**Benchtop two-part glue dispensing robot**

**Who and why**
- Small electronics shops and labs buy it from our catalogue. They mix two-part epoxy by hand, waste much of it and get uneven bonds.
- The robot meters, mixes and places the glue on batches of small parts.
- Middle-priced: cost matters, but steady ratio comes first.

**Work**
- At least 20 round parts per load, up to 14 mm across; loads swap without tools.
- The nozzle covers 250 × 250 mm, centred on the table, and clears parts standing 80 mm above the fixture.
- Ratings: 11 kg on the table, 6 kg of tooling on the lifting axis; 500 mm/s level, 250 mm/s lifting.
- Nozzle and swapped load return within 0.1 mm.

**Glue**
- Up to 60 ml a minute of each component at 10 Pa s; ratio set from 1:1 to 10:1 without changing parts.
- Epoxy resins, amine hardeners, ketone flush.
- 4 bar before metering, 12 bar after it.
- No drip between shots.

**Must fit**
- 180 ml cartridges with 1/4 NPT outlets.
- Throw-away mixers: bell inlet 18 mm, body 13.5 mm, length 150 mm.
- Teach pendant with nine-pin D-sub plug.
- 230 V by IEC cord, 350 W; shop air at 5 to 6 bar in 4 mm tube.

**Place and safety**
- Bench space 650 wide, 700 deep, 1,000 high, moving parts included.
- Under 50 kg, for two people to lift.
- Indoors, one shift a day, with glue drips.
- Emergency stop halts all motion, holds the head and vents the air.
- Electrical equipment to IEC 60204-1.

**Volume and making**
- 200 a year.
- We have a general machine shop with assembly and wiring. Regular suppliers cast, mould, extrude, form sheet, weld, print, coat and make circuit boards.

## Design

**What the brief asks of the axes**

I allow 2.5 m/s² on the ramps. The table with its fixture should weigh about 4 kg, so with 11 kg on it 15 kg moves: 38 N. The cross carriage with its lifting unit comes to about 4.3 kg, the slide with the glue head to 7.6 kg, and the 6 kg rating goes on top: 18 kg, or 45 N. The lifting drive holds 13.6 kg, 133 N. The head alone uses up the 6 kg rating, so I size the drive for another 6 kg beyond it.

**Move the table, not the gantry**

A moving gantry would push those 18 kg plus beam and posts, more than the full table weighs. A single column with an arm keeps the front open, but at the far end of travel 176 N would hang 375 mm from it, a 66 N m moment at one joint. So the table runs fore and aft and a fixed beam stands on two posts.

The base is 450 mm wide and the posts bolt to its outside, which leaves 450 mm clear between them. A 450 mm axis, less a 100 mm carriage and 25 mm for buffer and free run at each end, gives 300 mm of travel. The table's axis is the same module, so one extrusion serves both.

**Belts for level travel, a screw for lifting**

A 10 mm lead screw would have to turn at 3,000 rpm for 500 mm/s, too fast for a plain stepper. A 20-tooth, 3 mm pitch pulley moves 60 mm a turn and needs 500 rpm. At that speed I expect 0.8 N m from a 1.2 N m NEMA 23 motor: 0.8 / 0.00955 m = 84 N, against the 45 N for the ramp. Two size 15 miniature rails, 54 mm apart, guide each level axis. The overhanging head puts about 20 N m on the beam's rails, or 185 N a block, little for this size.

On the same belt drive, just holding the loaded head would take 133 N × 0.00955 m = 1.27 N m, more than the motor's 1.2 N m. I use a 12 mm ball screw of 10 mm lead, hung in two angular-contact bearings. Its rated 225 N needs 225 × 0.01 / (2π × 0.9) = 0.40 N m at 1,500 rpm. There the winding's 1.2 mH is 9.4 ohm, so 4.2 A takes 40 V before any back-EMF. That settles a 48 V drive rail. I estimate 0.6 N m left at that speed.

In line, motor and brake would add at least 80 mm on top of the lifting unit. They hang behind the housing instead, joined to the screw by a 1:1 belt. The 1 N m brake faces 133 × 0.01 / 2π = 0.21 N m of weight.

**Metering that doesn't depend on viscosity**

Air pressure and a timed valve are cheap, but flow then follows temperature and the ratio wanders. Driving the cartridge pistons directly would meter well, but at 12 bar a 40.4 mm piston needs 1.5 kN, twice over, on the moving head.

I choose two small progressive cavity pumps. A 9.5 mm rotor with 0.75 mm eccentricity in a stator of 24 mm pitch delivers 4 × 0.75 × 9.5 × 24 = 684 mm³ a turn, so 120 rpm gives 82 ml a minute. The two speeds set the ratio. Twelve bar asks only 0.13 N m; a 100 W servo on a 10:1 gearhead gives 2.9 N m, and the rest is for the rubber's grip on the rotor.

The rotor is 316 stainless and the stator EPDM, which bears epoxies, amines and ketones. It is vulcanised into its sleeve, so pressure can't lift it off the wall. A rod with a pin joint at each end lets the rotor orbit. Each stream has its own gallery down to the nose and they meet only in the mixer, so set glue is thrown away with it.

About 100 mm of 6 mm bore leads from cartridge to pump. At 60 ml a minute and 10 Pa s it drops 0.3 bar, and the pump's feed chamber another 0.1, so the pumps can draw by suction. Thicker glue needs air on the caps, and two regulated outlets on the carriage provide it. Each cap has its own air fitting, as a single one would leave the other glue to suction; the two hoses come in the box.

**A load that lifts off and comes back**

The fixture has 25 pockets, 16 mm square at 40 mm pitch. It sits on a round and a diamond pin, 7.96 mm in 8 mm hardened bushes, and lifts off by two handles.

**How 200 a year shapes the pieces**

The two axes use 180 m of channel a year. Milled from solid, each would turn a 5 kg billet into 2 kg, so a die is worth having. Base sides, front panel, posts, lifting housing and the covers of the axes are extruded too. That asks for constant sections; rail seats are milled afterwards, where straightness counts.

Carriages, thick plates and most pump blocks are milled from 6061. Casting tools would serve too few pieces. Hood, trays, floor and rear panel are laser-cut and bent where needed. Most wetted fittings are turned or milled stainless, and the feed arms are vacuum brazed. Only the stators and joint boots need moulds. Rails, screw, motors, gearheads, cartridge holders and drives are bought.

**Wiring, air and the stop button**

The electronics sit on a 4 mm aluminium tray in the base, with a fan. The posts are hollow and carry the cables. Nine lines go up the left post and through a drag chain to the carriage: lifting motor, brake, sensor, four servo cables and two air tubes. The X motor's cable climbs the right post.

The stop button opens the relay of the 48 V rail, drops the brake and vents the air. It also takes the supply from the step inputs, so a stuck relay can't keep an axis moving. A separate 24 V converter keeps the controller awake.

**Putting it together**

Both linear modules are built on the bench, belts included. The table's module takes its cross members, then sides, front panel, saddle, cover and table plate. Left post, beam and right post go on sideways over dowels and are bolted from outside. Floor with tray, lifting unit, chain and head follow. The base is wired from above, two deck lids slide in, and the fixture goes on last. For service the lids slide out to the rear, and the head comes off whole with its plate.

**Check against the brief**

- **Parts per load:** met; 25 pockets of 16 mm, no tools.
- **Area:** met. From the table's centre the nozzle reaches at least 139 mm sideways and 145 mm fore and aft; 125 mm is needed. The head sits 10.5 mm off the carriage's middle, which costs some reach.
- **Part height:** met; 99 mm under the lifting housing, the lowest point with the head up.
- **Payload and speed:** level axes met by calculation. Lifting at 250 mm/s is to be tested, as the motor's torque curve is an estimate.
- **Return within 0.1 mm:** missed by the parts, to be tested for nozzle and fixture. A 14 mm part can shift 16 − 14 = 2 mm in its pocket, so each pocket needs an insert that centres it. A microstep is 0.009 mm at 6,400 a turn, and the pins have 0.04 mm of play.
- **Flow and ratio range:** met by calculation, 82 ml a minute; ratio accuracy is to be tested.
- **Glue resistance:** to be tested. The cartridge nipples are stainless steel, as amines attack brass wherever its nickel coat wears through. Barrels and manifold are bare aluminium; if a soak in hardener attacks them, they must be made of stainless steel too.
- **4 and 12 bar:** missed after the pumps, where nothing limits the pressure; the rest is to be proof-tested. A clogged mixer could burst, as the pumps have 2.9 N m where 12 bar asks 0.13; a pressure sensor after each must stop them. Its port in the gallery and its cable's way through the chain have to be worked out.
- **Drip:** to be tested. There is no shut-off valve; a short reverse turn draws the glue back.
- **Cartridges, mixer, pendant, cord and air:** met; 1/4 NPT nipples, a mixer nut with 18.5 mm for the 18 mm bell and 14 mm for the 13.5 mm body, 123 mm left under a 150 mm mixer, a nine-pin D-sub socket, a C14 inlet and a 10 bar fitting for 4 mm tube.
- **350 W:** met by calculation, as the controller never runs pumps and lifting drive together. All drives at their ratings at once would take 6.6 A × 48 V = 317 W, the controls 24 W, and with a tenth lost in the supplies the inlet would draw about 380 W. Less the lifting drive's 1.9 A, it draws (4.7 × 48 + 24) / 0.9 = 277 W, and the 73 W left cover the current that holds the head. Filling pockets one by one loses no time by this, as axes and pumps take turns anyway.
- **Space:** met as drawn; 560 of 650 mm wide with the cartridges sweeping past the posts, 600 of 700 mm deep without plugs, 878 of 1,000 mm high. Plugs and the screen named below must keep within what is left.
- **Mass:** about 46 kg by adding up the pieces, to be weighed.
- **Stop function and IEC 60204-1:** missed on the level axes and in the button's colours, the rest to be tested. These axes have no brake, so without power they coast until friction or a buffer stops them. The stop must first ramp them down, in 0.5 / 2.5 = 0.2 s, and a safety timer then cut rail and step inputs. The timer's circuit and its place on the tray have to be worked out. The red button also needs the yellow background that the standard asks for.
- **Cost:** not costed.

Some weak spots remain. The steppers have no encoders, so a lost step shows only at the next homing; the controller must home before each load. If the lifting belt breaks, the brake no longer holds the screw and the head can sink. Motor and brake must go in line on the screw; 122 mm of height are free, but the servo cables arch over this spot, and their clearance with the head down must be checked. Wipers and covers are the only seals on the guides; a trial with glue drips must show whether bellows have to be added. How long stators and seals last at one shift a day isn't shown and needs an endurance run. The table runs unguarded and the lifting drive and the loaded head's weight can press with 1.2 × 2π × 0.9 / 0.01 + 133 = 812 N at low speed, so an interlocked screen must be added, its extent set by the risk assessment; 4 kg are left for it.

The model below has no ramped stop, in-line lifting drive, screen, pressure sensors, centring inserts or yellow button background yet, and these six hold up its release.

design.py (build123d, millimetres) builds the pieces and their assembly, and ends with product, the parts list, where each made piece names the folder of its shop programs. Its other words: bodies: what moves as one, the first standing still; joins: how the copies of a body hold; joints: a tree, each at 0 in the pose drawn; stops: copies that meet at the end of a range; loops: pins that close a linkage; couples: gears, screws, belts and cables; cables: drawn only; order: each copy with the way it comes from, and how far; show: about six seconds of the product at work; carries: the load of its use; yearly: how many are made in a year; spec: the ratings, loads, sizes and flows of such a product; drives: what moves each axis; tools: tool points with their payload. Part 1 of 5:

FILE: design.py
"""Benchtop two-part glue dispensing robot: moving table (Y), gantry carriage (X), lifting head (Z), two progressive cavity pumps."""
import math
from collections import defaultdict
from contextlib import contextmanager

from build123d import *


# ---------------------------------------------------------------- standard sizes
PITCH = {3: 0.5, 4: 0.7, 5: 0.8, 6: 1.0}
CLEAR = {3: 3.4, 4: 4.5, 5: 5.5, 6: 6.6}
COUNTERBORE = {3: 6, 4: 7.5, 5: 9.5}
CAP_HEAD = {3: 5.5, 4: 7, 5: 8.5, 6: 10}
SINK = 2.24  # ISO 10642 head, in diameters
LEAD_IN = 0.4
SHEET = 1.5  # also the inside bend radius
DIE_R = 0.5  # corners of extrusions
DOWEL, PRESS = 4, 0.02  # holes for pressed pins are reamed so much under size
STANDOFF_D, CLINCH_D, WASHER_T = {3: 4.2, 4: 7.1}, 8.7, 0.5
BEARING_608, BEARING_688 = (8, 12.5, 22, 7), (8, 10.6, 16, 5)  # bore, inner ring, outside, width
JOURNAL = 8.01  # 8 m5, for a pressed inner ring

# ---------------------------------------------------------------- base; heights from its underside
FOOT_H, FOOT_SEAT = 15, 4
BASE_W, BASE_H, BASE_REAR = 450, 110, 556
HALF = BASE_W / 2
SIDE_T = 6
INSIDE = HALF - SIDE_T
DECK_HALF, DECK_FRONT, DECK_T = 198, 52, 8
DECK_TOP = FOOT_H + BASE_H
LEDGE_X, LEDGE_T, SILL_X, SILL_T = 186, 6, 205, 7  # flanges for deck and floor
SLOPE, SLOPE_TOP, NOSE_Y, NOSE_R, STRIP_H, PANEL_T = 39, 35, -20, 6, 38, 3
NOSE_Z = BASE_H - (SLOPE_TOP - NOSE_Y) * math.tan(math.radians(SLOPE))
FRONT_LINE = [(SLOPE_TOP, BASE_H), (NOSE_Y, NOSE_Z), (0, STRIP_H), (0, 0)]
FRONT_SCREWS = [(45, 105.5), (-12, 64), (8, 5)]  # y, z
CONTROL_Y = 10
CONTROL_Z = BASE_H - (SLOPE_TOP - CONTROL_Y) * math.tan(math.radians(SLOPE))
BUTTON_X, BUTTON_HOLE = {"purge": 32, "reset": 76, "start": 179}, 19.2
STOP_X, STOP_HOLE = 120, 16.2
ROCKER_AT, ROCKER_CUT = (-153, 20.5), (28.5, 22)
DSUB_AT, DSUB_CUT, DSUB_PITCH = (145, 18), [(8.8, -5.7), (10.8, 5.7)], 25  # DE-9 rear-mount cut-out to IEC 60807-3
DSUB_WALL, DSUB_POCKET = 1.2, (35, 15)  # the panel is thinned from behind, so that the plug seats
REAR_SCREWS = [(212, 5), (212, 106)]  # x, z
DECK_SCREW_X, DECK_PIN_X, DECK_PLAY = 80, (62, 184), 0.2
SILL_SCREW_X, FOOT_Y, FLOOR_SCREW_Y = 212, (66, 540), (110, 240, 370, 495)
FLOOR_FRONT_SCREWS = [(-100, 11), (100, 11)]
CROSS_T, CROSS_SCREW_V, TONGUE_HALF, TONGUE_V = 10, (8, 27), 38, 53

# ---------------------------------------------------------------- linear module of X and Y: x along, u across, v from its back
AXIS_L, AXIS_W, AXIS_H, AXIS_WALL, AXIS_BACK = 450, 97, 42, 5, 6
AXIS_END = AXIS_L / 2
SEAT_V, SHOULDER, RAIL_U = 27, 1.5, 27
RAIL_15 = dict(w=15, h=10, pitch=40, length=440, top=16, gap=4, block=(42.1, 32), holes=(20, 25), deep=4)  # MGN15C
RAIL_12 = dict(w=12, h=8, pitch=25, length=245, top=13, gap=3, block=(34.7, 27), holes=(15, 20), deep=3.5)  # MGN12C
RAIL_SINK = 4.5
END_BOLTS = [(u, v) for u in (-42, 42) for v in (6.5, 22.5)]
END_DOWELS, DOWEL_IN = [(-42, 14.5), (42, 14.5)], 7  # a dowel is pressed so far into its piece
NEMA, NEMA_L, NEMA_PITCH, NEMA_PILOT, NEMA_FLANGE = 56.4, 56, 47.14, 38.1, 5  # NEMA 23
STEPPER_LEAD_Z, BRAKE_LEAD_Z = 49, 68
BELT_PITCH, BELT_W, BELT_TEETH, PULLEY_TEETH = 3, 15, 275, 20  # HTD 3M
BELT_R = PULLEY_TEETH * BELT_PITCH / (2 * math.pi)
BELT_LAND, BELT_BACK = BELT_R - 0.38, BELT_R + 0.8
PULLEY_V, PULLEY_HUB, PULLEY_W = 2, 6, 19
BELT_V = PULLEY_V + PULLEY_HUB + PULLEY_W / 2
MOTOR_X = 194
IDLER_X = MOTOR_X - (BELT_TEETH - PULLEY_TEETH) * BELT_PITCH / 2
FORK_W, FORK_V, FORK_H, FORK_NOSE, FORK_THROAT, FORK_TAIL, FORK_LOCK = 20, 3, 29, 7, 14, 28, 21
CLAMP_L, CLAMP_V, CLAMP_HEEL_V, CLAMP_SCREW_V, CLAMP_PLATE_T = 30, 9, 25.5, 27, 2
CLAMP_SCREW_X, CLAMP_TOP_U, CLAMP_TOOTH = (-8, 8), 3, 1.25
CLAMP_X, CLAMP_BACK, STRIKER_V = 3, -6, 35  # off centre, to keep as far from the idler as from the pulley
CLAMP_GROOVES = [CLAMP_X + k * BELT_PITCH for k in range(-5, 6)]
CARRIAGE_L, CARRIAGE_T, BLOCK_X = 100, 8, 28.5
CARRIAGE_V = SEAT_V + RAIL_15["top"]
BLOCK_GRIP, CLAMP_GRIP = 4.9, 3.5  # metal under the screw heads
# Past each end of its range an axis runs 5 free. The buffer then takes 2.2 J in 8 of squeeze, and nothing else meets before 9.5.
BUFFER, BUFFER_L, BUFFER_V, OVERRUN = 15, 20, 42.5, 5
STROKE = AXIS_END - BUFFER_L - OVERRUN - CARRIAGE_L / 2  # to each side
SENSOR_U, SENSOR_V = 24, CARRIAGE_V + CARRIAGE_T / 2  # the flag runs through the fork, and on into a hole in the wall behind it
SENSOR_T, SENSOR_PITCH, SENSOR_EAR, SENSOR_LEAD = 6, 19, 6, 7
SENSOR_WAY_D, FLAG_WAY_D, FLAG_WAY_L = 4.5, 6.2, 12
SENSOR_LEAD_V = SENSOR_V - SENSOR_LEAD
FLAG_W, FLAG_T, FLAG_BLADE, FLAG_BLADE_W, FLAG_FOOT, FLAG_SCREWS = 7, 1, 20, 4, 19, (8, 15)

# ---------------------------------------------------------------- Y stage
Y_MID, Y_POSE = 305, -37
Y_BACK = DECK_TOP - DECK_T - AXIS_H
TABLE_Y = Y_MID + Y_POSE
CROSS_Y = (Y_MID - AXIS_END - CROSS_T / 2, Y_MID + AXIS_END + CROSS_T / 2)
Y_COVER_W, Y_COVER_LOW, Y_COVER_TOP, END_PLATE_T = 117, 10, 27, 2
END_BLOCK, END_BLOCK_H, END_BLOCK_GRIP, END_BLOCK_SCREWS = 16, 14, 8, [(-33, 48.5), (33, 48.5)]  # u, v
Y_COVER_L = AXIS_L + 2 * (CROSS_T + END_BLOCK)
COVER_PORTS, END_PLATE_SCREWS = [(-54.5, 23.5), (54.5, 23.5)], [(-44, 7.5), (44, 7.5)]
SADDLE_HALF, SADDLE_FOOT, SADDLE_EAR, SADDLE_H = 71.5, 43.5, 11, 35
SADDLE_SCREWS = [(x, u) for x in (-35, 35) for u in (-66, 66)]
TABLE_PLATE = (190, 130, 8)
TABLE_Z = Y_BACK + CARRIAGE_V + SADDLE_H
FIXTURE, FIXTURE_T, POCKET, POCKET_DEEP, POCKET_PITCH, POCKETS = 200, 24, 16, 4, 40, 5
FIXTURE_Z = TABLE_Z + TABLE_PLATE[2]
LOCATOR, LOCATOR_BUSH, LOCATORS = 5, (8, 12, 10), [(-85, -56), (85, 56)]
BUSH_ROOM = 0.5  # behind each bush, so that it can be pressed flush
HANDLE_PITCH, HANDLE_OUT, HANDLE_W, HANDLE_SEAT = 88, 37, 20, 7

# ---------------------------------------------------------------- gantry
POST_W, POST_D, POST_H, POST_FRONT = 32, 104, 461, 446
POST_Y = POST_FRONT + POST_D / 2
POST_WALL, POST_SKIN = 7, 3.5
POST_BOLTS = [(y, z) for y in (-36, 22) for z in (20, 85)]
POST_DOWELS = [(-36, 52), (36, 40)]
POST_CAP_SCREWS = [(x, y) for x in (6, 26) for y in (-48.5, 48.5)]
WAY_D, WAY_Z, EXIT_Z, LEAD_WAY_D, LEAD_WAY_AT, ACCESS_D = 34, 55, 405, 13, (27, 373), 9  # cable ways and driver holes
SIDE_WAY_D, BOLT_ACCESS_D = WAY_D + 1, 11  # let the bushing's barbs and the post bolts pass
BEAM_Z, BEAM_BACK, X_POSE = 427.5, 498, -28
COVER_W, COVER_T, COVER_SCREW = 78, 8, 22
X_COVER_L, X_COVER_SCREW_X = 510, 248
EAR_W, EAR_H, EAR_U, EAR_SCREW_X, EAR_DOWEL_X = 10, 19, 45, 10, 29

# ---------------------------------------------------------------- drag chain, 15 x 28 inside
LINK, LINK_R, LINK_HALF, LINKS = 20, 9.8, 20, 27
CHAIN_X, CHAIN_SPAN, CHAIN_Y, CHAIN_SCREW_Y, CHAIN_END_SEAT = -150, 134, 522, (-7, 7), 7.8
TRAY_TOP = FOOT_H + POST_H + SHEET
CHAIN_Z = TRAY_TOP + LINK_R + 0.2
CHAIN_TRAY_T, CHAIN_TRAY_X, CHAIN_TRAY_LEGS, CHAIN_TRAY_SCREW_X, CHAIN_TRAY_U = 4, (-158, 224), (48, 21.3), (-140, 0, 140), 33
TIE_X, TIE_W, TIE_LOW = 16.5, 2.5, -8.7  # cable tie round the tongue of each end link
CHAIN_END_X = CHAIN_X + CHAIN_SPAN + LINK / 2

# ---------------------------------------------------------------- Z unit: x across, y back from the ball screw
Z_W, Z_BOTTOM, Z_CAP_T, Z_HOUSING_L, Z_PLATE_T, Z_TOP = 102, 284, 10, 264, 8, 588
Z_BACK, Z_WALL, Z_SEAT, Z_LIP, Z_FRONT, Z_RAIL_X, Z_TROUGH = 35, 6, -8, -20, -30, 30.5, 22
SCREW_Y = BEAM_BACK - CARRIAGE_V - EAR_H - Z_BACK
Z_HOUSING_Z = Z_BOTTOM + Z_CAP_T
Z_PLATE_Z = Z_HOUSING_Z + Z_HOUSING_L
Z_BELT_TEETH, Z_MOTOR_SLIDE, PULLEY_WAY_D = 67, (-6, 1), 24  # the motor hangs behind the housing, and slides to take and tension the belt
Z_MOTOR_Y = (Z_BELT_TEETH - PULLEY_TEETH) * BELT_PITCH / 2
Z_PLATE_REAR, TAIL_X, TAIL_END = 100, (9, 37), 143  # the motor plate's tail carries the drag chain
CHAIN_RISE = Z_PLATE_Z + TRAY_TOP - 2 * CHAIN_Z
AIR_OUTLETS, AIR_OUTLET_TURNS, AIR_OUTLET_T = [(-42, 88), (-42, 60)], (-90, -45), 5
Z_END_BOLTS = [(x, y) for x in (-44, 44) for y in (-1, 28)]
Z_END_DOWELS = [(-Z_RAIL_X, -4.5), (Z_RAIL_X, -4.5)]
Z_STROKE, Z_LEAD = 130, 10  # the mixer's tip reaches 2.5 below the floors of the fixture's pockets
SLIDER_W, SLIDER_L, SLIDER_BLOCK_Z = 104, 84, 19.5
SLIDER_Y = Z_SEAT - RAIL_12["top"]
SLIDER_Z = Z_PLATE_Z - BUFFER_L - OVERRUN - SLIDER_L
Z_BUFFERS, Z_SENSOR = {"low": (0, -21.5), "high": (19.5, -22)}, (-32, SLIDER_Y - CARRIAGE_T / 2)
NUT_BLOCK_H, NUT_BLOCK_SCREWS, NUT_D, NUT_PCD = 28, [(-10, 8), (10, 8)], 24, 32  # SFS1210 nut
SUPPORT_Z, SUPPORT_H, SUPPORT_FRONT = Z_PLATE_Z - 29, 17, -19
SUPPORT_SCREWS, SUPPORT_DOWELS = ([(-x, SUPPORT_H / 2), (x, SUPPORT_H / 2)] for x in (16.5, 8))
RETAINER_T, RETAINER_SCREW_Y, RETAINER_NIP = 2, (-15, 15), 0.3  # the outer rings stand so much proud of their seat
BEARING_FLOAT = 1  # end room under the screw's lower bearing
LAND_HALF, LAND_STOCK = 20, 0.5  # the trough's floor is extruded proud between two reliefs, and milled with the rail seats
COUPLING, COUPLING_L, COUPLING_SCREW_Z, SPACER = 20, 21.4, (4.5, 15.5), 3
CAP_GRIP, SUPPORT_GRIP, CHEEK_GRIP = 4.5, 34.2, 5  # metal under the screw heads
Z_COVER_SCREWS = [(-COVER_SCREW, Z_BOTTOM + Z_CAP_T / 2), (COVER_SCREW, Z_BOTTOM + Z_CAP_T / 2), (0, Z_PLATE_Z + Z_PLATE_T / 2)]
HOOD_HALF, HOOD_BACK_HALF, HOOD_TAB_X, HOOD_SCREW_X, HOOD_GAP = 30, 25.5, 1, (-16, -5), 0.5
HOOD_H = Z_TOP - Z_PLATE_Z
CHEEK, CHEEK_L, CHEEK_Z, CHEEK_X, ROW_PITCH = 11, 234, 344, 46.5, 22
CHEEK_TAPS = [353 + k * ROW_PITCH for k in range(7)]
CHEEK_SCREW_Z = (455, 495, 527)
PLATE_W, PLATE_H, PLATE_T, PLATE_Z = 108, 196, 10, 382
PLATE_Y = SLIDER_Y - CARRIAGE_T - CHEEK
PLATE_SCREW_Z = CHEEK_TAPS[2]
PLATE_BACK_SCREW_Z, PLATE_BACK_GRIP = 572, 6  # from behind, over the motor plate, so that the head comes off whole
PLATE_SPARE_M4 = [(x, 387.5 + k * ROW_PITCH) for x in (-CHEEK_X, 21) for k in range(4)] + [(-CHEEK_X, z) for z in (479.5, 487, 514)]
PLATE_SPARE_M3 = [(23.5, 399), (35.5, 399)]

# ---------------------------------------------------------------- head: x across, y back from the nozzle
HEAD_OFFSET, HEAD_DEPTH, PUMP_X, CARTRIDGE_X = 10.5, 41, 29, 103
HEAD_X, HEAD_Y = X_POSE + HEAD_OFFSET, SCREW_Y + PLATE_Y - PLATE_T - HEAD_DEPTH
HEAD_Z = 478
BLUE_ROWS = [(0, 48.5, -21), (42, 52, -40), (61, 49.5, -30), (88, 49.5, -30), (98, 50.5, -33)]  # z, half width, front
BLUE_H, BLUE_CHAMFER, BLUE_GAP, BLUE_SCREW_Z, BLUE_SEAT = 98, 5, 0.5, (54, 71, 88), -20
BODY_POCKET = 20
BODY_SCREWS = [(x, z) for x in (-PUMP_X, PUMP_X) for z in (52, 86)]
MANIFOLD, MANIFOLD_SCREWS, GALLERY_Z, OUTLET_X = (90, 36, 18), [(-37.5, 5.5), (37.5, 5.5)], 12, (-4, 4)
MANIFOLD_ROOM, GALLERY_D = MANIFOLD[2] + 0.2, 4.2
BODY_GRIP, MANIFOLD_GRIP, STACK_SEAT, OUTLET_BORE = 11, 27, 5, 3.2
OUTLET_D, OUTLET_FLATS, OUTLET_T, OUTLET_SCREW_X, NOSE_THREAD, NOSE_L = 42, 28, 7, (-16, 16), (20, 1.5), 24
MIXER_NUT_Z, MIXER_NUT_H, MIXER_NUT_AF, MIXER_NUT_HEX = 442.5, 23, 24, (8, 17.5)
MIXER_D, MIXER_TIP, STAND_OFF = 13.5, 308.5, 2
ROTOR_D, ECCENTRIC, ROTOR_PITCH, STATOR_L, STATOR_D, STATOR_SQUEEZE = 9.5, 0.75, 12, 48, 16, 0.4  # 0.68 ml a turn
NECK_D, NECK_L, TIE_R, STACK_PIN, STACK_PIN_IN, THROAT_D = 34, 32, 13, 3, 6.5, 13
BARREL_D, BARREL_L, CHAMBER_D, SPIGOT_D = 45, 59, 18, 22
PUMP_SQ, PUMP_CHAMFER, INLET_H, HOUSING_H, TIE_PCD = 48, 6, 29, 41, 36
PORT_Z, ACCESS_Z, KEY_HOLE_D, TIE_SEAT = 14, 28.5, 9, 33
SLEEVE_Z = HEAD_Z + MANIFOLD[2]
BARREL_Z = SLEEVE_Z + STATOR_L
INLET_Z = BARREL_Z + NECK_L + BARREL_L
HOUSING_Z = INLET_Z + INLET_H
GEARHEAD_Z = HOUSING_Z + HOUSING_H
SERVO_SQ, SERVO_PCD, GEARHEAD_L, SERVO_L, ENCODER_L = 40, 46, 76, 52, 16
GEARHEAD_PILOT, GEARHEAD_FLANGE, RED_RING_Z, SERVO_FLANGE = 26, 4, (40, 50), 4
SERVO_Z = GEARHEAD_Z + GEARHEAD_L
SHAFT_CLAMP = (-9, -2.5, 65)
SHAFT_Z, SHAFT_PIN_Z, ROTOR_PIN_Z, SEAL_H = 624, 5, 76, 4
GLAND_UP, GLAND_DOWN, DRAIN_D, DRAIN_Z = 2, 6, 2, 3  # the gland ring reaches into bearing housing and inlet block
CLIP_Z, CLIP_T, CLIP_LANES, CLIP_OUT = 32, 1.5, (8.75, 13.25), 3  # cable clip behind each pump
ROD_PINS = SHAFT_Z + SHAFT_PIN_Z - SLEEVE_Z - ROTOR_PIN_Z
JOINT_D, JOINT_L = 7, 10  # the ends of shaft and rotor that lie in the rod's sockets
FLANGE, FLANGE_SCREWS = (38, 28, 10), [(a, b) for a in (-15.5, 15.5) for b in (-9, 9)]  # a straight driver passes the elbow
ELBOW_PORT_L, G_8_DRILL = 7.5, 8.8
ELBOW, TUBE_D = 24, 17
TUBE_SOCKET, TUBE_END, BRAZE_GAP, FEED_BORE = 10, 6, 0.04, 6
TUBE_L = CARTRIDGE_X - PUMP_X - PUMP_SQ / 2 - FLANGE[2] - ELBOW / 2
PLUG_D, PLUG_FLATS, PLUG_H, PLUG_THREAD, PLUG_L = 20, 16, 6, (8, 1), 12
BLEED_DEEP, CHAMBER_ROOF = 17, 17.8  # the tap drill of the bleed port opens fully into the chamber, just under its roof
G_8, NPT_4 = (9.73, 0.907), (13.7, 1.411)  # G1/8 to ISO 228, and 1/4 NPT
CARTRIDGE_Z, HOLDER_D, HOLDER_L, CAP_D, CAP_Z, CAP_H = 675, 48, 177, 54, 162, 25

# ---------------------------------------------------------------- electrics
STANDOFF, TRAY_T = {3: 12, 4: 8}, 4
TRAY_Z = FOOT_H + STANDOFF[4] + TRAY_T
BOARD_LIFT = STANDOFF[3] - TRAY_T
TRAY_HALF, TRAY_Y, TRAY_NOTCH = 200, (28, 517), (35, 415)
TRAY_POSTS = [(-75, 290), (95, 285), (-75, 500), (75, 500), (-188, 45), (188, 45), (-188, 152), (188, 145)]
SUPPLY_AT, SUPPLY_HOLES = (20, 92), [(x, y) for x in (-75, 75) for y in (-25, 25)]
FILTER_AT, RELAY_AT, STRIP_AT, VALVE_AT, EARTH_AT = (-153, 105), (62, 185), (62, 280), (42, 385), (-190, 400)
SIDE_EARTH_Y, FRONT_EARTH_AT, REAR_EARTH_AT, TERMINAL_T, TERMINAL_REACH = 470, (-70, 11), (-150, 70), 0.8, 12
CROSS_EARTH_AT = (160, 20)
FILTER_EAR, RELAY_EAR, STRIP_EAR, VALVE_EAR, DRIVER_EAR = 31, 23, 55, 19, 55.5
CONVERTER, CONVERTER_AT, CONVERTER_EAR = (40, 50, 33), (-12, 197), 36
CONVERTER_PLUGS = {"in": (25, -8, 15), "out": (-25, -18, 10)}  # x, y, width: unlike, so that they can't be swapped
CONVERTER_PLUG_Z = 11
FUSE_SEAT, STRIP_WAYS = 18, {name: 11 * (k - 4) for k, name in enumerate(("supply", "spare", "relay", "Y", "rail", "Z", "A", "X", "B"))}
FUSES = {2: ("rail",), 5: ("X", "Y", "Z", "A", "B")}  # amperes
VALVE_PORTS, BRANCH_L, BRANCH_PORTS = {"exhaust": -11, "supply": 0, "outlet": 11}, 20, (-5, 5)
DSUB_FLANGE, DSUB_FACE = 2, 6 - DSUB_WALL  # the shell stands 6 from its flange, level with the jack screws
EAR_T, VALVE_PORT_Z, REGULATOR_L, BULKHEAD_PORT, FAN_T, INLET_SCREW_X = 3, 18.5, 26, 13.5, 15, (-20, 20)
EAR_END = {3: 7, 4: 12}  # a base plate is so much longer than its holes stand apart
BUTTON_DEEP, ROCKER_DEEP, DSUB_DEEP = 30, 22, 13
STEPPER_DRIVERS = {"Y": (160, 215), "Z": (160, 335), "X": (160, 455)}
SERVO_DRIVES = {"A": (-145, 335), "B": (-145, 455)}
DRIVER_PLUGS = {"step": -36, "power": -10, "motor": 18, "encoder": 41}
BOARD_AT, BOARD, BOARD_HOLES = (-115, 215), (130, 100, 1.6), [(x, y) for x in (-60, 0, 60) for y in (-32, 32)]
BOARD_R = 2
PLUG_PITCH = 2.5
BOARD_PLUGS = {"stop": (-52, -43), "purge": (-38, -43), "reset": (-24, -43), "start": (-10, -43), "pendant": (10, -43), "Y home": (30, -43), "relay": (50, -43),
               "X home": (-52, 43), "Z home": (-36, 43), "brake": (-21, 43), "fan": (-8, 43), "valve": (8, 43), "A": (27, 43), "B": (48, 43),
               "supply": (54, -20), "Y": (54, -7), "Z": (54, 6), "X": (54, 19), "rail": (-52, 10)}
INLET_AT, INLET_CUT, FAN_AT, FAN_PITCH = (-190, 32), (27.5, 32), (-90, 52), 50  # on the rear panel: x, z
REGULATORS_AT, AIR_INLET_AT, BULKHEAD_HOLE = [(50, 30), (84, 30)], (67, 88), 12.2

# ---------------------------------------------------------------- features
UP, DOWN, RIGHT, LEFT, BACK, FRONT = (0, 0, 1), (0, 0, -1), (1, 0, 0), (-1, 0, 0), (0, 1, 0), (0, -1, 0)
ADD, CUT = Mode.ADD, Mode.SUBTRACT
HANG = (Align.CENTER, Align.CENTER, Align.MAX)


def facing(side, points):
    """Places on a face that looks toward side."""
    return [Location(Plane(p, z_dir=side)) for p in points]


def level(points, z):
    return [(x, y, z) for x, y in points]


def corners(a, b, at=(0, 0)):
    return [(at[0] + i * a / 2, at[1] + j * b / 2) for i in (-1, 1) for j in (-1, 1)]


def polar(d, angles):
    return [(d / 2 * math.cos(math.radians(a)), d / 2 * math.sin(math.radians(a))) for a in angles]


def both_sides(half):
    """A symmetric outline from its right half."""
    return half + [(-x, y) for x, y in reversed(half)]


def block(x0, x1, y0, y1, z0, z1, mode=ADD):
    with Locations(((x0 + x1) / 2, (y0 + y1) / 2, (z0 + z1) / 2)):
        Box(abs(x1 - x0), abs(y1 - y0), abs(z1 - z0), mode=mode)


def boss(d, z0, z1, at=((0, 0),), mode=ADD):
    with Locations(*level(at, z1)):
        Cylinder(d / 2, z1 - z0, align=HANG, mode=mode)


def holes(side, points, d, depth, sink=0):
    with Locations(*facing(side, points)):
        Cylinder(d / 2, depth, align=HANG, mode=CUT)
        if sink:
            Cone(d / 2, sink / 2, (sink - d) / 2, align=HANG, mode=CUT)


def seat(side, points, d, depth):
    """A bore with a lead-in."""
    holes(side, points, d, depth, d + 2 * LEAD_IN)


def pin_holes(side, points, d, depth):
    """Blind and reamed, over their drill."""
    seat(side, points, d, depth)
    holes(side, points, round((d - 0.2) * 20) / 20, depth + 1)


def jig_reamed(side, points, d, depth):
    """Blind, and reamed down to the drill's point."""
    seat(side, points, d, depth)
    with Locations(*facing(side, [Vector(p) - Vector(side) * depth for p in points])):
        Cone(0, d / 2 - 0.1, 0.3 * (d - 0.2), align=HANG, mode=CUT)


def tapped(side, points, m, depth, pitch=None):
    """A blind thread over its tap drill."""
    pitch = pitch or PITCH[m]
    holes(side, points, m, depth)
    holes(side, points, round((m - pitch) * 20) / 20, depth + 2 * pitch)


def counterbored(side, points, m, depth, head):
    holes(side, points, CLEAR[m], depth)
    holes(side, points, COUNTERBORE[m], head)


def countersunk(side, points, m, depth):
    holes(side, points, CLEAR[m], depth, SINK * m)


def outline(points, r=0, radii=None, voids=()):
    """A polygon with corners of radius r; radii gives single corners their own."""
    with BuildSketch() as sketch:
        for loop in (points, *voids):
            turn = sum(a[0] * b[1] - a[1] * b[0] for a, b in zip(loop, loop[1:] + loop[:1]))
            Polygon(*(loop if turn > 0 else loop[::-1]), align=None, mode=ADD if loop is points else CUT)
        wanted = {p: (radii or {}).get(p, r) for loop in (points, *voids) for p in loop}
        for size in sorted(set(wanted.values()) - {0}, reverse=True):
            fillet([v for v in sketch.vertices() if any(s == size and math.dist(p, (v.X, v.Y)) < 1e-6 for p, s in wanted.items())], size)
    return sketch.sketch


def octagon(w, d, c):
    return outline(both_sides([(w / 2 - c, -d / 2), (w / 2, c - d / 2), (w / 2, d / 2 - c), (w / 2 - c, d / 2)]))


def rounded(w, d, r, at=((0, 0),)):
    with BuildSketch() as sketch:
        with Locations(*at):
            RectangleRounded(w, d, r)
    return sketch.sketch


def slots(length, w, at=((0, 0),), angle=0):
    with BuildSketch() as sketch:
        with Locations(*at):
            SlotOverall(length, w, rotation=angle)
    return sketch.sketch


def hexagon(af):
    return outline(polar(af / math.cos(math.pi / 6), range(0, 360, 60)))


def pad(sketch, start, end, along="z", mode=ADD):
    """Extrudes a sketch between two levels: an x-y sketch along z, an x-z sketch along y, a y-z sketch along x."""
    plane, way = {"z": (Plane.XY.offset(start), UP), "y": (Plane.XZ.offset(-start), BACK), "x": (Plane.YZ.offset(start), RIGHT)}[along]
    extrude(plane * sketch, amount=end - start, dir=way, mode=mode)


def turned(profile, radii=None, mode=ADD):
    """Revolves (diameter, z) points about z."""
    half = lambda p: (p[0] / 2, p[1])
    revolve(Plane.XZ * outline([half(p) for p in profile], radii={half(p): r for p, r in (radii or {}).items()}), Axis.Z, mode=mode)


def angle_section(a, b, t):
    """Bent sheet with its outer corner at the origin: one leg a to the right, one leg b down."""
    return outline([(0, 0), (a, 0), (a, -t), (t, -t), (t, -b), (0, -b)], radii={(0, 0): 2 * t, (t, -t): t})


def rail_holes(rail):
    count = (rail["length"] - 12) // rail["pitch"] + 1
    return [(k - (count - 1) / 2) * rail["pitch"] for k in range(count)]


BLOCKS = corners(2 * BLOCK_X, 2 * RAIL_U)
BLOCK_SCREWS = [p for at in BLOCKS for p in corners(*RAIL_15["holes"], at)]
Z_BLOCKS = corners(2 * Z_RAIL_X, 2 * SLIDER_BLOCK_Z, (0, SLIDER_L / 2))
Z_BLOCK_SCREWS = [p for at in Z_BLOCKS for p in corners(*RAIL_12["holes"][::-1], at)]
NUT_SCREWS, TIE_SCREWS = (polar(d, (60, 120, 240, 300)) for d in (NUT_PCD, TIE_PCD))
STACK_TIES, STACK_PINS, SEAT_PINS = (polar(2 * TIE_R, (a, a + 180)) for a in (90, 30, 150))
GEARHEAD_SCREWS, SERVO_SCREWS = polar(SERVO_PCD, (45, 135, 225, 315)), polar(SERVO_PCD, (135, 315))
JACK_SCREWS = both_sides([(DSUB_PITCH / 2, 0)])
SENSOR_SCREWS = (-SENSOR_PITCH / 2, SENSOR_PITCH / 2)
SLOPE_SIDE = (0, -math.sin(math.radians(SLOPE)), math.cos(math.radians(SLOPE)))
FLOOR_SCREWS = [(s * SILL_SCREW_X, y) for s in (-1, 1) for y in FLOOR_SCREW_Y] + FLOOR_FRONT_SCREWS
FEET = [(s * SILL_SCREW_X, y) for s in (-1, 1) for y in FOOT_Y]
BOARD_POSTS = [(BOARD_AT[0] + x, BOARD_AT[1] + y) for x, y in BOARD_HOLES]
SUPPLY_SCREWS = [(SUPPLY_AT[0] + x, SUPPLY_AT[1] + y) for x, y in SUPPLY_HOLES]
CONVERTER_STUDS = [(CONVERTER_AT[0], CONVERTER_AT[1] + s * CONVERTER_EAR) for s in (-1, 1)]
TRAY_TAPS = [(x, y + s * ear) for s in (-1, 1) for (x, y), ear in
             [(FILTER_AT, FILTER_EAR), (RELAY_AT, RELAY_EAR), (STRIP_AT, STRIP_EAR), *[(at, DRIVER_EAR) for at in (*STEPPER_DRIVERS.values(), *SERVO_DRIVES.values())]]]
TRAY_TAPS += [(VALVE_AT[0] + s * VALVE_EAR, VALVE_AT[1]) for s in (-1, 1)]


# ================================================================ base
def side_section():
    under, sill = BASE_H - DECK_T, SHEET + SILL_T
    return outline([(HALF, 0), (HALF, BASE_H), (DECK_HALF, BASE_H), (DECK_HALF, under), (LEDGE_X, under), (LEDGE_X, under - LEDGE_T),
                    (DECK_HALF + LEDGE_T, under - LEDGE_T), (DECK_HALF + LEDGE_T, under), (INSIDE, under), (INSIDE, sill), (SILL_X, sill),
                    (SILL_X, SHEET), (INSIDE, SHEET), (INSIDE, 0)], DIE_R, {(DECK_HALF, under): 0, (INSIDE, SHEET): 0})


def make_right_side():
    with BuildPart() as side:
        pad(side_section(), NOSE_Y, BASE_REAR, "y")
        block(LEDGE_X, INSIDE, NOSE_Y, DECK_FRONT, 0, BASE_H, CUT)  # flanges cut back for the front panel
        pad(outline([(BASE_REAR, BASE_H), *FRONT_LINE, (BASE_REAR, 0)], radii={p: NOSE_R for p in FRONT_LINE[:3]}), LEDGE_X, HALF, "x", Mode.INTERSECT)
        countersunk(RIGHT, [(HALF, y, z) for y, z in FRONT_SCREWS], 3, SIDE_T)
        countersunk(RIGHT, [(HALF, y, Y_BACK - FOOT_H + v) for y in CROSS_Y for v in CROSS_SCREW_V], 5, SIDE_T)
        holes(RIGHT, [(HALF, POST_Y + y, z) for y, z in POST_BOLTS], CLINCH_D, SIDE_T)
        seat(RIGHT, [(HALF, POST_Y + y, z) for y, z in POST_DOWELS], DOWEL + 0.05, SIDE_T)
        seat(LEFT, [(INSIDE, POST_Y, WAY_Z)], SIDE_WAY_D, SIDE_T)
        holes(DOWN, [(SILL_SCREW_X, y, SHEET) for y in (*FOOT_Y, *FLOOR_SCREW_Y, SIDE_EARTH_Y)], 4, SILL_T)
        tapped(BACK, [(x, BASE_REAR, z) for x, z in REAR_SCREWS], 3, 8)
    return side.part


def make_left_side():
    with BuildPart() as side:
        mirror(make_right_side(), Plane.YZ)
    return side.part


def front_section():
    rise, drop = math.tan(math.radians(SLOPE)), PANEL_T / math.cos(math.radians(SLOPE))
    under, sill, web = BASE_H - DECK_T, SHEET + SILL_T, -8
    inside = [(PANEL_T, 0), (PANEL_T, SHEET), (18, SHEET), (18, sill), (PANEL_T, sill), (PANEL_T, STRIP_H + 1), (web, STRIP_H + 16),
              (web, BASE_H - drop - (SLOPE_TOP - web) * rise), (SLOPE_TOP - (DECK_T - drop) / rise, under), (DECK_FRONT, under)]
    return outline([(DECK_FRONT, BASE_H), *FRONT_LINE, *inside], DIE_R, {p: NOSE_R for p in FRONT_LINE[:3]})


def make_front_panel():
    with BuildPart() as panel:
        pad(front_section(), -INSIDE, INSIDE, "x")
        holes(SLOPE_SIDE, [(x, CONTROL_Y, CONTROL_Z) for x in BUTTON_X.values()], BUTTON_HOLE, PANEL_T + 1)
        holes(SLOPE_SIDE, [(STOP_X, CONTROL_Y, CONTROL_Z)], STOP_HOLE, PANEL_T + 1)
        pad(rounded(*ROCKER_CUT, 2.1, [ROCKER_AT]), 0, PANEL_T, "y", CUT)
        pad(Pos(DSUB_AT) * outline(both_sides(DSUB_CUT), 3.3), 0, PANEL_T, "y", CUT)
        pad(rounded(*DSUB_POCKET, 3.2, [DSUB_AT]), DSUB_WALL, PANEL_T, "y", CUT)
        holes(BACK, [(s * x, DECK_FRONT, BASE_H - DECK_T / 2) for s in (-1, 1) for x in DECK_PIN_X], DOWEL + DECK_PLAY, 6, DOWEL + 1.4)
        holes(FRONT, [(DSUB_AT[0] + s * DSUB_PITCH / 2, 0, DSUB_AT[1]) for s in (-1, 1)], 3.2, PANEL_T)
        holes(DOWN, level([*FLOOR_FRONT_SCREWS, FRONT_EARTH_AT], SHEET), 4, SILL_T)
        for s in (-1, 1):
            tapped((s, 0, 0), [(s * INSIDE, y, z) for y, z in FRONT_SCREWS], 3, 8)
    return panel.part


def make_cross_member():
    """Stands across the base at each end of the Y module."""
    low, step = AXIS_H - LEDGE_T - 1, LEDGE_X - 5
    with BuildPart() as member:
        half = [(INSIDE, 0), (INSIDE, low), (step, low), (step, AXIS_H), (TONGUE_HALF, AXIS_H), (TONGUE_HALF, TONGUE_V)]
        pad(outline(both_sides(half), radii={(s * x, z): 3.5 for s in (-1, 1) for x, z in (half[2], half[4])}), -CROSS_T / 2, CROSS_T / 2, "y")
        face = lambda points: [(-u, -CROSS_T / 2, v) for u, v in points]
        holes(FRONT, face(END_BOLTS), CLEAR[5], CROSS_T)
        holes(FRONT, face([(0, BELT_V)]), CLEAR[4], CROSS_T)  # tension screw
        holes(FRONT, face([(SENSOR_U, SENSOR_LEAD_V)]), SENSOR_WAY_D, CROSS_T)
        holes(FRONT, face([(SENSOR_U, SENSOR_V)]), FLAG_WAY_D, CROSS_T)
        holes(FRONT, face([(0, BUFFER_V), *END_BLOCK_SCREWS, (-CROSS_EARTH_AT[0], CROSS_EARTH_AT[1])]), 4, CROSS_T)
        holes(FRONT, face([(SENSOR_U + u, SENSOR_V - SENSOR_EAR) for u in SENSOR_SCREWS]), 3, CROSS_T)
        for s in (-1, 1):
            seat((0, s, 0), [(u, s * CROSS_T / 2, v) for u, v in END_DOWELS], DOWEL - PRESS, CROSS_T)
            tapped((s, 0, 0), [(s * INSIDE, 0, v) for v in CROSS_SCREW_V], 5, 12)
            tapped(UP, [(s * DECK_SCREW_X, 0, AXIS_H)], 4, 9)
    return member.part


def make_deck():
    """One of two lids over the electrics; it slides out to the rear. They part under the Y cover."""
    with BuildPart() as deck:
        block(AXIS_W / 2 + DECK_PLAY, DECK_HALF - DECK_PLAY, DECK_FRONT + 0.1, BASE_REAR, -DECK_T / 2, DECK_T / 2)
        holes(UP, [(DECK_SCREW_X, CROSS_Y[1], DECK_T / 2)], CLEAR[4], DECK_T)
        jig_reamed(FRONT, [(x, DECK_FRONT + 0.1, 0) for x in DECK_PIN_X], DOWEL - PRESS, DOWEL_IN + 1)
    return deck.part


def make_floor():
    """With the air inlet slots."""
    with BuildPart() as floor:
        front = PANEL_T + 0.6
        pad(rounded(2 * INSIDE - 1, BASE_REAR - front, 2, [(0, (BASE_REAR + front) / 2)]), 0, SHEET)
        holes(DOWN, level(FLOOR_SCREWS + FEET, 0), CLEAR[4], SHEET)
        holes(DOWN, level(TRAY_POSTS, 0), STANDOFF_D[4], SHEET)
        pad(slots(50, 4, [(x, 70) for x in range(-120, 121, 15)], 90), 0, SHEET, mode=CUT)
    return floor.part


def make_tray():
    """Carries the electrics and spreads their heat."""
    with BuildPart() as tray:
        pad(outline(both_sides([(TRAY_HALF, TRAY_Y[0]), (TRAY_HALF, TRAY_Y[1]), (TRAY_NOTCH[0], TRAY_Y[1]), TRAY_NOTCH]), 3), 0, TRAY_T)
        holes(DOWN, level(TRAY_POSTS + SUPPLY_SCREWS, 0), CLEAR[4], TRAY_T)
        holes(DOWN, level(BOARD_POSTS, 0), STANDOFF_D[3], TRAY_T)
        holes(DOWN, level([EARTH_AT, *CONVERTER_STUDS], 0), 4, TRAY_T)
        holes(DOWN, level(TRAY_TAPS, 0), 3, TRAY_T)
    return tray.part


def make_rear_panel():
    """Drawn flat, as seen from the front."""
    with BuildPart() as panel:
        pad(outline(both_sides([(HALF, 0), (HALF, BASE_H), (DECK_HALF + 0.5, BASE_H), (DECK_HALF + 0.5, BASE_H - DECK_T - 0.5)]), 1), 0, SHEET)
        holes(DOWN, [(s * x, z, 0) for s in (-1, 1) for x, z in REAR_SCREWS], CLEAR[3], SHEET)
        pad(rounded(*INLET_CUT, 2, [INLET_AT]), 0, SHEET, mode=CUT)  # IEC 60320 C14
        holes(DOWN, [(INLET_AT[0] + x, INLET_AT[1], 0) for x in INLET_SCREW_X], CLEAR[3], SHEET)
        holes(DOWN, level([REAR_EARTH_AT], 0), 4, SHEET)
        holes(DOWN, level(corners(FAN_PITCH, FAN_PITCH, FAN_AT), 0), CLEAR[5], SHEET)
        for z in range(-24, 25, 6):  # fan grille
            pad(slots(2 * round(math.sqrt(28 ** 2 - z ** 2)), 4, [(FAN_AT[0], FAN_AT[1] + z)]), 0, SHEET, mode=CUT)
        holes(DOWN, level([*REGULATORS_AT, AIR_INLET_AT], 0), BULKHEAD_HOLE, SHEET)
    return panel.part


# ================================================================ linear module
def axis_section():
    out, trough, shelf = AXIS_W / 2, RAIL_U - RAIL_15["w"] / 2, SEAT_V + SHOULDER
    void = [(28, 5), (34, 5), (38, 9), (38, 20), (23.5, 20), (23.5, 15.5), (28, 11)]
    return outline(both_sides([(out, 0), (out, AXIS_H), (out - AXIS_WALL, AXIS_H), (out - AXIS_WALL, shelf), (trough, shelf), (trough, AXIS_BACK)]),
                   DIE_R, voids=[void, [(-u, v) for u, v in void]])


def make_axis_channel():
    edge = RAIL_U + RAIL_15["w"] / 2
    with BuildPart() as channel:
        pad(axis_section(), -AXIS_END, AXIS_END, "x")
        block(-AXIS_END, AXIS_END, -edge, edge, SEAT_V, AXIS_H, CUT)  # rail seats with their shoulders
        holes(UP, [(x, u, SEAT_V) for x in rail_holes(RAIL_15) for u in (-RAIL_U, RAIL_U)], 3, 8)
        seat(DOWN, [(MOTOR_X, 0, 0)], NEMA_PILOT + 0.1, AXIS_BACK + 1)
        tapped(DOWN, level(corners(NEMA_PITCH, NEMA_PITCH, (MOTOR_X, 0)), 0), 4, 8.1)
        pad(rounded(54, FORK_W + 0.2, 4.5, [(IDLER_X - 8, 0)]), FORK_V, AXIS_BACK, mode=CUT)  # guides the idler fork
        pad(slots(15, CLEAR[4], [(IDLER_X - FORK_LOCK + 2, 0)]), 0, FORK_V, mode=CUT)  # 7 of slack lets the pulley's flange through the belt
        holes(DOWN, [(x, CHAIN_TRAY_U, 0) for x in CHAIN_TRAY_SCREW_X], 3, AXIS_BACK)
        for s in (-1, 1):
            tapped((s, 0, 0), [(s * AXIS_END, u, v) for u, v in END_BOLTS], 5, 12)
            jig_reamed((s, 0, 0), [(s * AXIS_END, u, v) for u, v in END_DOWELS], DOWEL + 0.05, 6)
    return channel.part


def make_idler_fork():
    mid, gap = BELT_V - FORK_V, PULLEY_W + 1
    with BuildPart() as fork:
        block(-FORK_TAIL, FORK_NOSE, -FORK_W / 2, FORK_W / 2, 0, FORK_H)
        pad(rounded(2 * FORK_THROAT, gap, 3.2, [(0, mid)]), -FORK_W / 2, FORK_W / 2, "y", CUT)
        seat(UP, [(0, 0, FORK_H)], 5 - PRESS, FORK_H)
        holes(LEFT, [(-FORK_TAIL, 0, mid)], 4, FORK_TAIL - FORK_THROAT)  # tension screw
        tapped(DOWN, [(-FORK_LOCK, 0, 0)], 4, 8.5)
    return fork.part

def make_belt_clamp():
    """Its top bar is as long as the carriage, so that the two meet the buffer's whole face."""
    neck = [(CLAMP_X + s * CLAMP_L / 2, STRIKER_V) for s in (-1, 1)]
    with BuildPart() as clamp:
        bar = both_sides([(CARRIAGE_L / 2, STRIKER_V), (CARRIAGE_L / 2, CARRIAGE_V)])
        pad(outline([*bar, neck[0], *[(x, CLAMP_V) for x, _ in neck], neck[1]], radii=dict.fromkeys(neck, 5.2)), CLAMP_BACK, BELT_BACK - 0.1, "y")
        block(-CLAMP_L, CLAMP_L, BELT_LAND, BELT_BACK, CLAMP_V, CLAMP_SCREW_V + 2.5, CUT)  # leaves a heel for the plate
        pad(slots(CLAMP_HEEL_V - CLAMP_V + 3, 2.2, [(x, (CLAMP_V + CLAMP_HEEL_V) / 2 - 0.5) for x in CLAMP_GROOVES], 90), BELT_LAND - CLAMP_TOOTH, BELT_LAND, "y", CUT)
        holes(FRONT, [(CLAMP_X + x, CLAMP_BACK, CLAMP_SCREW_V) for x in CLAMP_SCREW_X], 3, BELT_LAND - CLAMP_BACK)
        tapped(UP, [(x, CLAMP_TOP_U, CARRIAGE_V) for x in CLAMP_SCREW_X], 4, 10)
    return clamp.part


def make_clamp_plate():
    top = CLAMP_SCREW_V + 3.7
    with BuildPart() as plate:
        pad(rounded(CLAMP_L, top - CLAMP_V, 1, [(0, (top + CLAMP_V) / 2)]), 0, CLAMP_PLATE_T)
        holes(DOWN, [(x, CLAMP_SCREW_V, 0) for x in CLAMP_SCREW_X], CLEAR[3], CLAMP_PLATE_T)
    return plate.part


def make_flag():
    """The blade rises from the foot, which lies on z = 0."""
    with BuildPart() as flag:
        extrude(Plane((-FLAG_T / 2, 0, 0), RIGHT, BACK) * angle_section(FLAG_FOOT + FLAG_T / 2, FLAG_BLADE, FLAG_T), amount=FLAG_W / 2, both=True)
        for s in (-1, 1):
            block(-FLAG_T, FLAG_T, s * FLAG_BLADE_W / 2, s * FLAG_W, 5 * FLAG_T, FLAG_BLADE, CUT)
        holes(DOWN, [(x, 0, 0) for x in FLAG_SCREWS], CLEAR[3], FLAG_T)
    return flag.part


def carriage_holes(top):
    """Block, belt clamp and flag screws, alike in the X carriage and the Y saddle."""
    counterbored(UP, level(BLOCK_SCREWS, top), 3, top, top - BLOCK_GRIP)
    counterbored(UP, [(x, CLAMP_TOP_U, top) for x in CLAMP_SCREW_X], 4, top, top - CLAMP_GRIP)
    tapped(LEFT, [(-CARRIAGE_L / 2, SENSOR_U + u, CARRIAGE_T / 2) for u in FLAG_SCREWS], 3, 6)


# ================================================================ Y stage
def make_y_saddle():
    deck = 2 * CARRIAGE_T
    with BuildPart() as saddle:
        pad(outline(both_sides([(SADDLE_FOOT, 0), (SADDLE_FOOT, CARRIAGE_T), (SADDLE_HALF, CARRIAGE_T), (SADDLE_HALF, SADDLE_H),
                                (SADDLE_HALF - SADDLE_EAR, SADDLE_H), (SADDLE_HALF - SADDLE_EAR, deck)])), -CARRIAGE_L / 2, CARRIAGE_L / 2, "x")
        carriage_holes(deck)
        tapped(UP, level(SADDLE_SCREWS, SADDLE_H), 5, 11)
    return saddle.part


def make_table_plate():
    w, d, t = TABLE_PLATE
    with BuildPart() as plate:
        pad(rounded(w, d, 3), 0, t)
        countersunk(UP, [(u, x, t) for x, u in SADDLE_SCREWS], 5, t)
        seat(UP, level(LOCATORS, t), LOCATOR - PRESS, t)
    return plate.part


def make_fixture():
    row = [(k - (POCKETS - 1) / 2) * POCKET_PITCH for k in range(POCKETS)]
    with BuildPart() as fixture:
        pad(rounded(FIXTURE, FIXTURE, 2), 0, FIXTURE_T)
        pad(rounded(POCKET, POCKET, 3.2, [(x, y) for x in row for y in row]), FIXTURE_T - POCKET_DEEP, FIXTURE_T, mode=CUT)
        seat(DOWN, level(LOCATORS, 0), LOCATOR_BUSH[1] - PRESS, LOCATOR_BUSH[2] + BUSH_ROOM)
        for s in (-1, 1):
            tapped((s, 0, 0), [(s * FIXTURE / 2, k * HANDLE_PITCH / 2, FIXTURE_T / 2) for k in (-1, 1)], 5, 11)
    return fixture.part


def y_cover_section():
    out, wall, port = Y_COVER_W / 2, 2.5, 7.5
    half = [(out, Y_COVER_TOP), (out, Y_COVER_LOW), (out - wall, Y_COVER_LOW), (out - wall, Y_COVER_TOP - port), (out - port, Y_COVER_TOP - port + 1),
            (out - port - 1, Y_COVER_TOP - wall)]
    return outline(both_sides(half), DIE_R, {(s * out, Y_COVER_TOP): 3 for s in (-1, 1)})


def make_y_cover():
    with BuildPart() as cover:
        pad(y_cover_section(), 0, Y_COVER_L, "y")
        for side, y in ((FRONT, 0), (BACK, Y_COVER_L)):
            tapped(side, [(x, y, z) for x, z in COVER_PORTS], 3, 8)
    return cover.part


def make_end_block():
    """Screwed to the outside of a cross member; the top of the deck lies at z = 0."""
    with BuildPart() as end:
        block(-AXIS_W / 2, AXIS_W / 2, -END_BLOCK, 0, -DECK_T, END_BLOCK_H)
        counterbored(FRONT, [(u, -END_BLOCK, v - AXIS_H - DECK_T) for u, v in END_BLOCK_SCREWS], 4, END_BLOCK, END_BLOCK - END_BLOCK_GRIP)
        holes(FRONT, [(x, -END_BLOCK, z) for x, z in END_PLATE_SCREWS], 4, END_BLOCK)
    return end.part


def make_end_plate():
    half = [(AXIS_W / 2, 0), (AXIS_W / 2, Y_COVER_LOW), (Y_COVER_W / 2, Y_COVER_LOW), (Y_COVER_W / 2, Y_COVER_TOP)]
    with BuildPart() as plate:
        pad(outline(both_sides(half), 3, {(s * AXIS_W / 2, 0): 1 for s in (-1, 1)}), 0, END_PLATE_T)
        holes(DOWN, level(COVER_PORTS, 0), 3.2, END_PLATE_T)
        holes(DOWN, level(END_PLATE_SCREWS, 0), CLEAR[4], END_PLATE_T)
    return plate.part


# ================================================================ gantry
def post_section(hand):
    """x runs outward from the face on the base; hand is 1 on the right and -1 on the left."""
    box = lambda x0, x1, y: [(hand * x0, -y), (hand * x1, -y), (hand * x1, y), (hand * x0, y)]
    return outline(box(0, POST_W, POST_D / 2), 2, voids=[box(POST_WALL, POST_W - POST_SKIN, POST_D / 2 - POST_WALL)])


def beam_end(x, points):
    """Points of the module's end face in a post's coordinates."""
    return [(x, BEAM_BACK - POST_Y - v, BEAM_Z - FOOT_H + u) for u, v in points]


def post_features(hand):
    inward, outward = (-hand, 0, 0), (hand, 0, 0)
    pad(post_section(hand), 0, POST_H)
    holes(inward, [(0, y, z) for y, z in POST_BOLTS], CLEAR[6], POST_WALL)
    holes(outward, [(hand * POST_W, y, z) for y, z in POST_BOLTS], BOLT_ACCESS_D, POST_SKIN)
    seat(inward, [(0, y, z) for y, z in POST_DOWELS] + beam_end(0, END_DOWELS), DOWEL - PRESS, POST_WALL)
    seat(inward, [(0, 0, WAY_Z)], WAY_D, POST_WALL)
    holes(inward, beam_end(0, END_BOLTS), CLEAR[5], POST_WALL)
    tapped(inward, beam_end(0, [(0, BUFFER_V)]), 4, POST_WALL - 0.4)
    holes(outward, beam_end(hand * POST_W, END_BOLTS), ACCESS_D, POST_SKIN)
    holes(FRONT, [(hand * (X_COVER_SCREW_X - HALF), -POST_D / 2, BEAM_Z - FOOT_H + s * COVER_SCREW) for s in (-1, 1)], 3, POST_WALL)
    tapped(UP, [(hand * x, y, POST_H) for x, y in POST_CAP_SCREWS], 3, 8)


def make_left_post():
    with BuildPart() as post:
        post_features(-1)
        seat(RIGHT, [(0, CHAIN_Y - POST_Y, EXIT_Z)], WAY_D, POST_WALL)
        holes(RIGHT, beam_end(0, [(0, BELT_V)]), CLEAR[4], POST_WALL)  # tension screw
        holes(LEFT, beam_end(-POST_W, [(0, BELT_V)]), ACCESS_D, POST_SKIN)
        holes(RIGHT, beam_end(0, [(SENSOR_U, SENSOR_LEAD_V)]), SENSOR_WAY_D, POST_WALL)
        holes(RIGHT, beam_end(0, [(SENSOR_U, SENSOR_V)]), FLAG_WAY_D, FLAG_WAY_L)
        holes(RIGHT, beam_end(0, [(SENSOR_U + u, SENSOR_V - SENSOR_EAR) for u in SENSOR_SCREWS]), 3, POST_WALL)
    return post.part


def make_right_post():
    with BuildPart() as post:
        post_features(1)
        holes(LEFT, [(0, *LEAD_WAY_AT)], LEAD_WAY_D, POST_WALL)  # X motor lead
    return post.part


def make_post_cap():
    with BuildPart() as cap:
        pad(rounded(POST_W, POST_D, 2, [(POST_W / 2, 0)]), 0, SHEET)
        holes(DOWN, level(POST_CAP_SCREWS, 0), CLEAR[3], SHEET)
    return cap.part


def cover_section():
    """The front cover of X and Z: a rounded face over three ribs. Its back lies on y = 0."""
    out, skin = COVER_W / 2, 2.5 - COVER_T
    half = [(out, -COVER_T), (out, 0), (out - 3, 0), (out - 3, skin), (COVER_SCREW + 3, skin), (COVER_SCREW + 3, 0), (COVER_SCREW - 3, 0),
            (COVER_SCREW - 3, skin), (3, skin), (3, 0)]
    return outline(both_sides(half), DIE_R, {(s * x, y): r for s in (-1, 1) for (x, y), r in ((half[0], 7), (half[3], 4))})


def make_x_cover():
    with BuildPart() as cover:
        pad(cover_section(), -X_COVER_L / 2, X_COVER_L / 2)
        countersunk(FRONT, [(x, -COVER_T, z) for x, z in corners(2 * COVER_SCREW, 2 * X_COVER_SCREW_X)], 3, COVER_T)
    return cover.part


def make_x_carriage():
    """Its two ears reach round the beam's cover."""
    out = EAR_U + EAR_W / 2
    with BuildPart() as carriage:
        pad(outline(both_sides([(out, 0), (out, EAR_H), (out - EAR_W, EAR_H), (out - EAR_W, CARRIAGE_T)])), -CARRIAGE_L / 2, CARRIAGE_L / 2, "x")
        carriage_holes(EAR_H)
        tapped(UP, level(corners(2 * EAR_SCREW_X, 2 * EAR_U), EAR_H), 5, 12)
        seat(UP, [(s * EAR_DOWEL_X, s * EAR_U, EAR_H) for s in (-1, 1)], DOWEL - PRESS, EAR_H)
    return carriage.part


def make_chain_tray():
    with BuildPart() as tray:
        pad(angle_section(*CHAIN_TRAY_LEGS, CHAIN_TRAY_T), *CHAIN_TRAY_X, "x")
        holes(FRONT, [(x, 0, BEAM_Z + CHAIN_TRAY_U - TRAY_TOP) for x in CHAIN_TRAY_SCREW_X], CLEAR[3], CHAIN_TRAY_T)
        holes(UP, [(CHAIN_X + LINK / 2, CHAIN_Y - BEAM_BACK + y, 0) for y in CHAIN_SCREW_Y], 3, CHAIN_TRAY_T)
    return tray.part


# ================================================================ Z unit
def z_section():
    out, shelf, floor = Z_W / 2, Z_SEAT - SHOULDER, Z_BACK - Z_WALL
    land = [(Z_TROUGH, floor + LAND_STOCK), (LAND_HALF + LAND_STOCK, floor + LAND_STOCK), (LAND_HALF - LAND_STOCK, floor - LAND_STOCK)]
    void = [(26, -1), (37, -1), (46, 8), (46, 19), (35, 30), (26, 30)]
    return outline(both_sides([(out, Z_BACK), (out, Z_LIP), (out - Z_WALL, Z_LIP), (out - Z_WALL, shelf), (Z_TROUGH, shelf), *land]),
                   DIE_R, voids=[void, [(-x, y) for x, y in void]])


def make_z_housing():
    edge, beam = Z_RAIL_X + RAIL_12["w"] / 2, BEAM_Z - Z_HOUSING_Z
    with BuildPart() as housing:
        pad(z_section(), 0, Z_HOUSING_L)
        block(-edge, edge, Z_LIP, Z_SEAT, 0, Z_HOUSING_L, CUT)  # rail seats with their shoulders
        block(-LAND_HALF, LAND_HALF, Z_SEAT, Z_BACK - Z_WALL, 0, Z_HOUSING_L, CUT)  # land for the screw support
        holes(FRONT, [(x, Z_SEAT, Z_HOUSING_L / 2 + z) for x in (-Z_RAIL_X, Z_RAIL_X) for z in rail_holes(RAIL_12)], 3, 8)
        holes(BACK, [(x, Z_BACK, z) for x, z in corners(2 * EAR_SCREW_X, 2 * EAR_U, (0, beam))], CLEAR[5], Z_WALL)
        holes(BACK, [(x, Z_BACK, beam + CLAMP_TOP_U) for x in CLAMP_SCREW_X], ACCESS_D, Z_WALL)  # key holes for the X belt's clamp
        seat(BACK, [(s * EAR_DOWEL_X, Z_BACK, beam + s * EAR_U) for s in (-1, 1)], DOWEL + 0.05, Z_WALL)
        holes(BACK, [(x, Z_BACK, SUPPORT_Z - Z_HOUSING_Z + z) for x, z in SUPPORT_SCREWS], 4, Z_WALL)
        seat(FRONT, [(x, Z_BACK - Z_WALL, SUPPORT_Z - Z_HOUSING_Z + z) for x, z in SUPPORT_DOWELS], DOWEL + 0.05, Z_WALL)
        for side, z in ((DOWN, 0), (UP, Z_HOUSING_L)):
            tapped(side, level(Z_END_BOLTS, z), 5, 13.5)
            jig_reamed(side, level(Z_END_DOWELS, z), STACK_PIN - PRESS, 8)
    return housing.part


def make_z_end_cap():
    with BuildPart() as cap:
        pad(outline(both_sides([(Z_W / 2, Z_BACK), (Z_W / 2, Z_LIP), (COVER_W / 2, Z_FRONT)]), DIE_R), 0, Z_CAP_T)
        seat(UP, [(0, 0, Z_CAP_T)], BEARING_608[2], BEARING_608[3] + BEARING_FLOAT)
        holes(UP, [(0, 0, Z_CAP_T)], 17, 8.5)  # clears the inner ring
        counterbored(DOWN, level(Z_END_BOLTS, 0), 5, Z_CAP_T, Z_CAP_T - CAP_GRIP)
        pin_holes(UP, level(Z_END_DOWELS, Z_CAP_T), STACK_PIN + 0.05, 4.5)
        tapped(UP, level([Z_BUFFERS["low"]], Z_CAP_T), 4, 7.1)
        tapped(FRONT, [(s * COVER_SCREW, Z_FRONT, Z_CAP_T / 2) for s in (-1, 1)], 3, 7)
    return cap.part
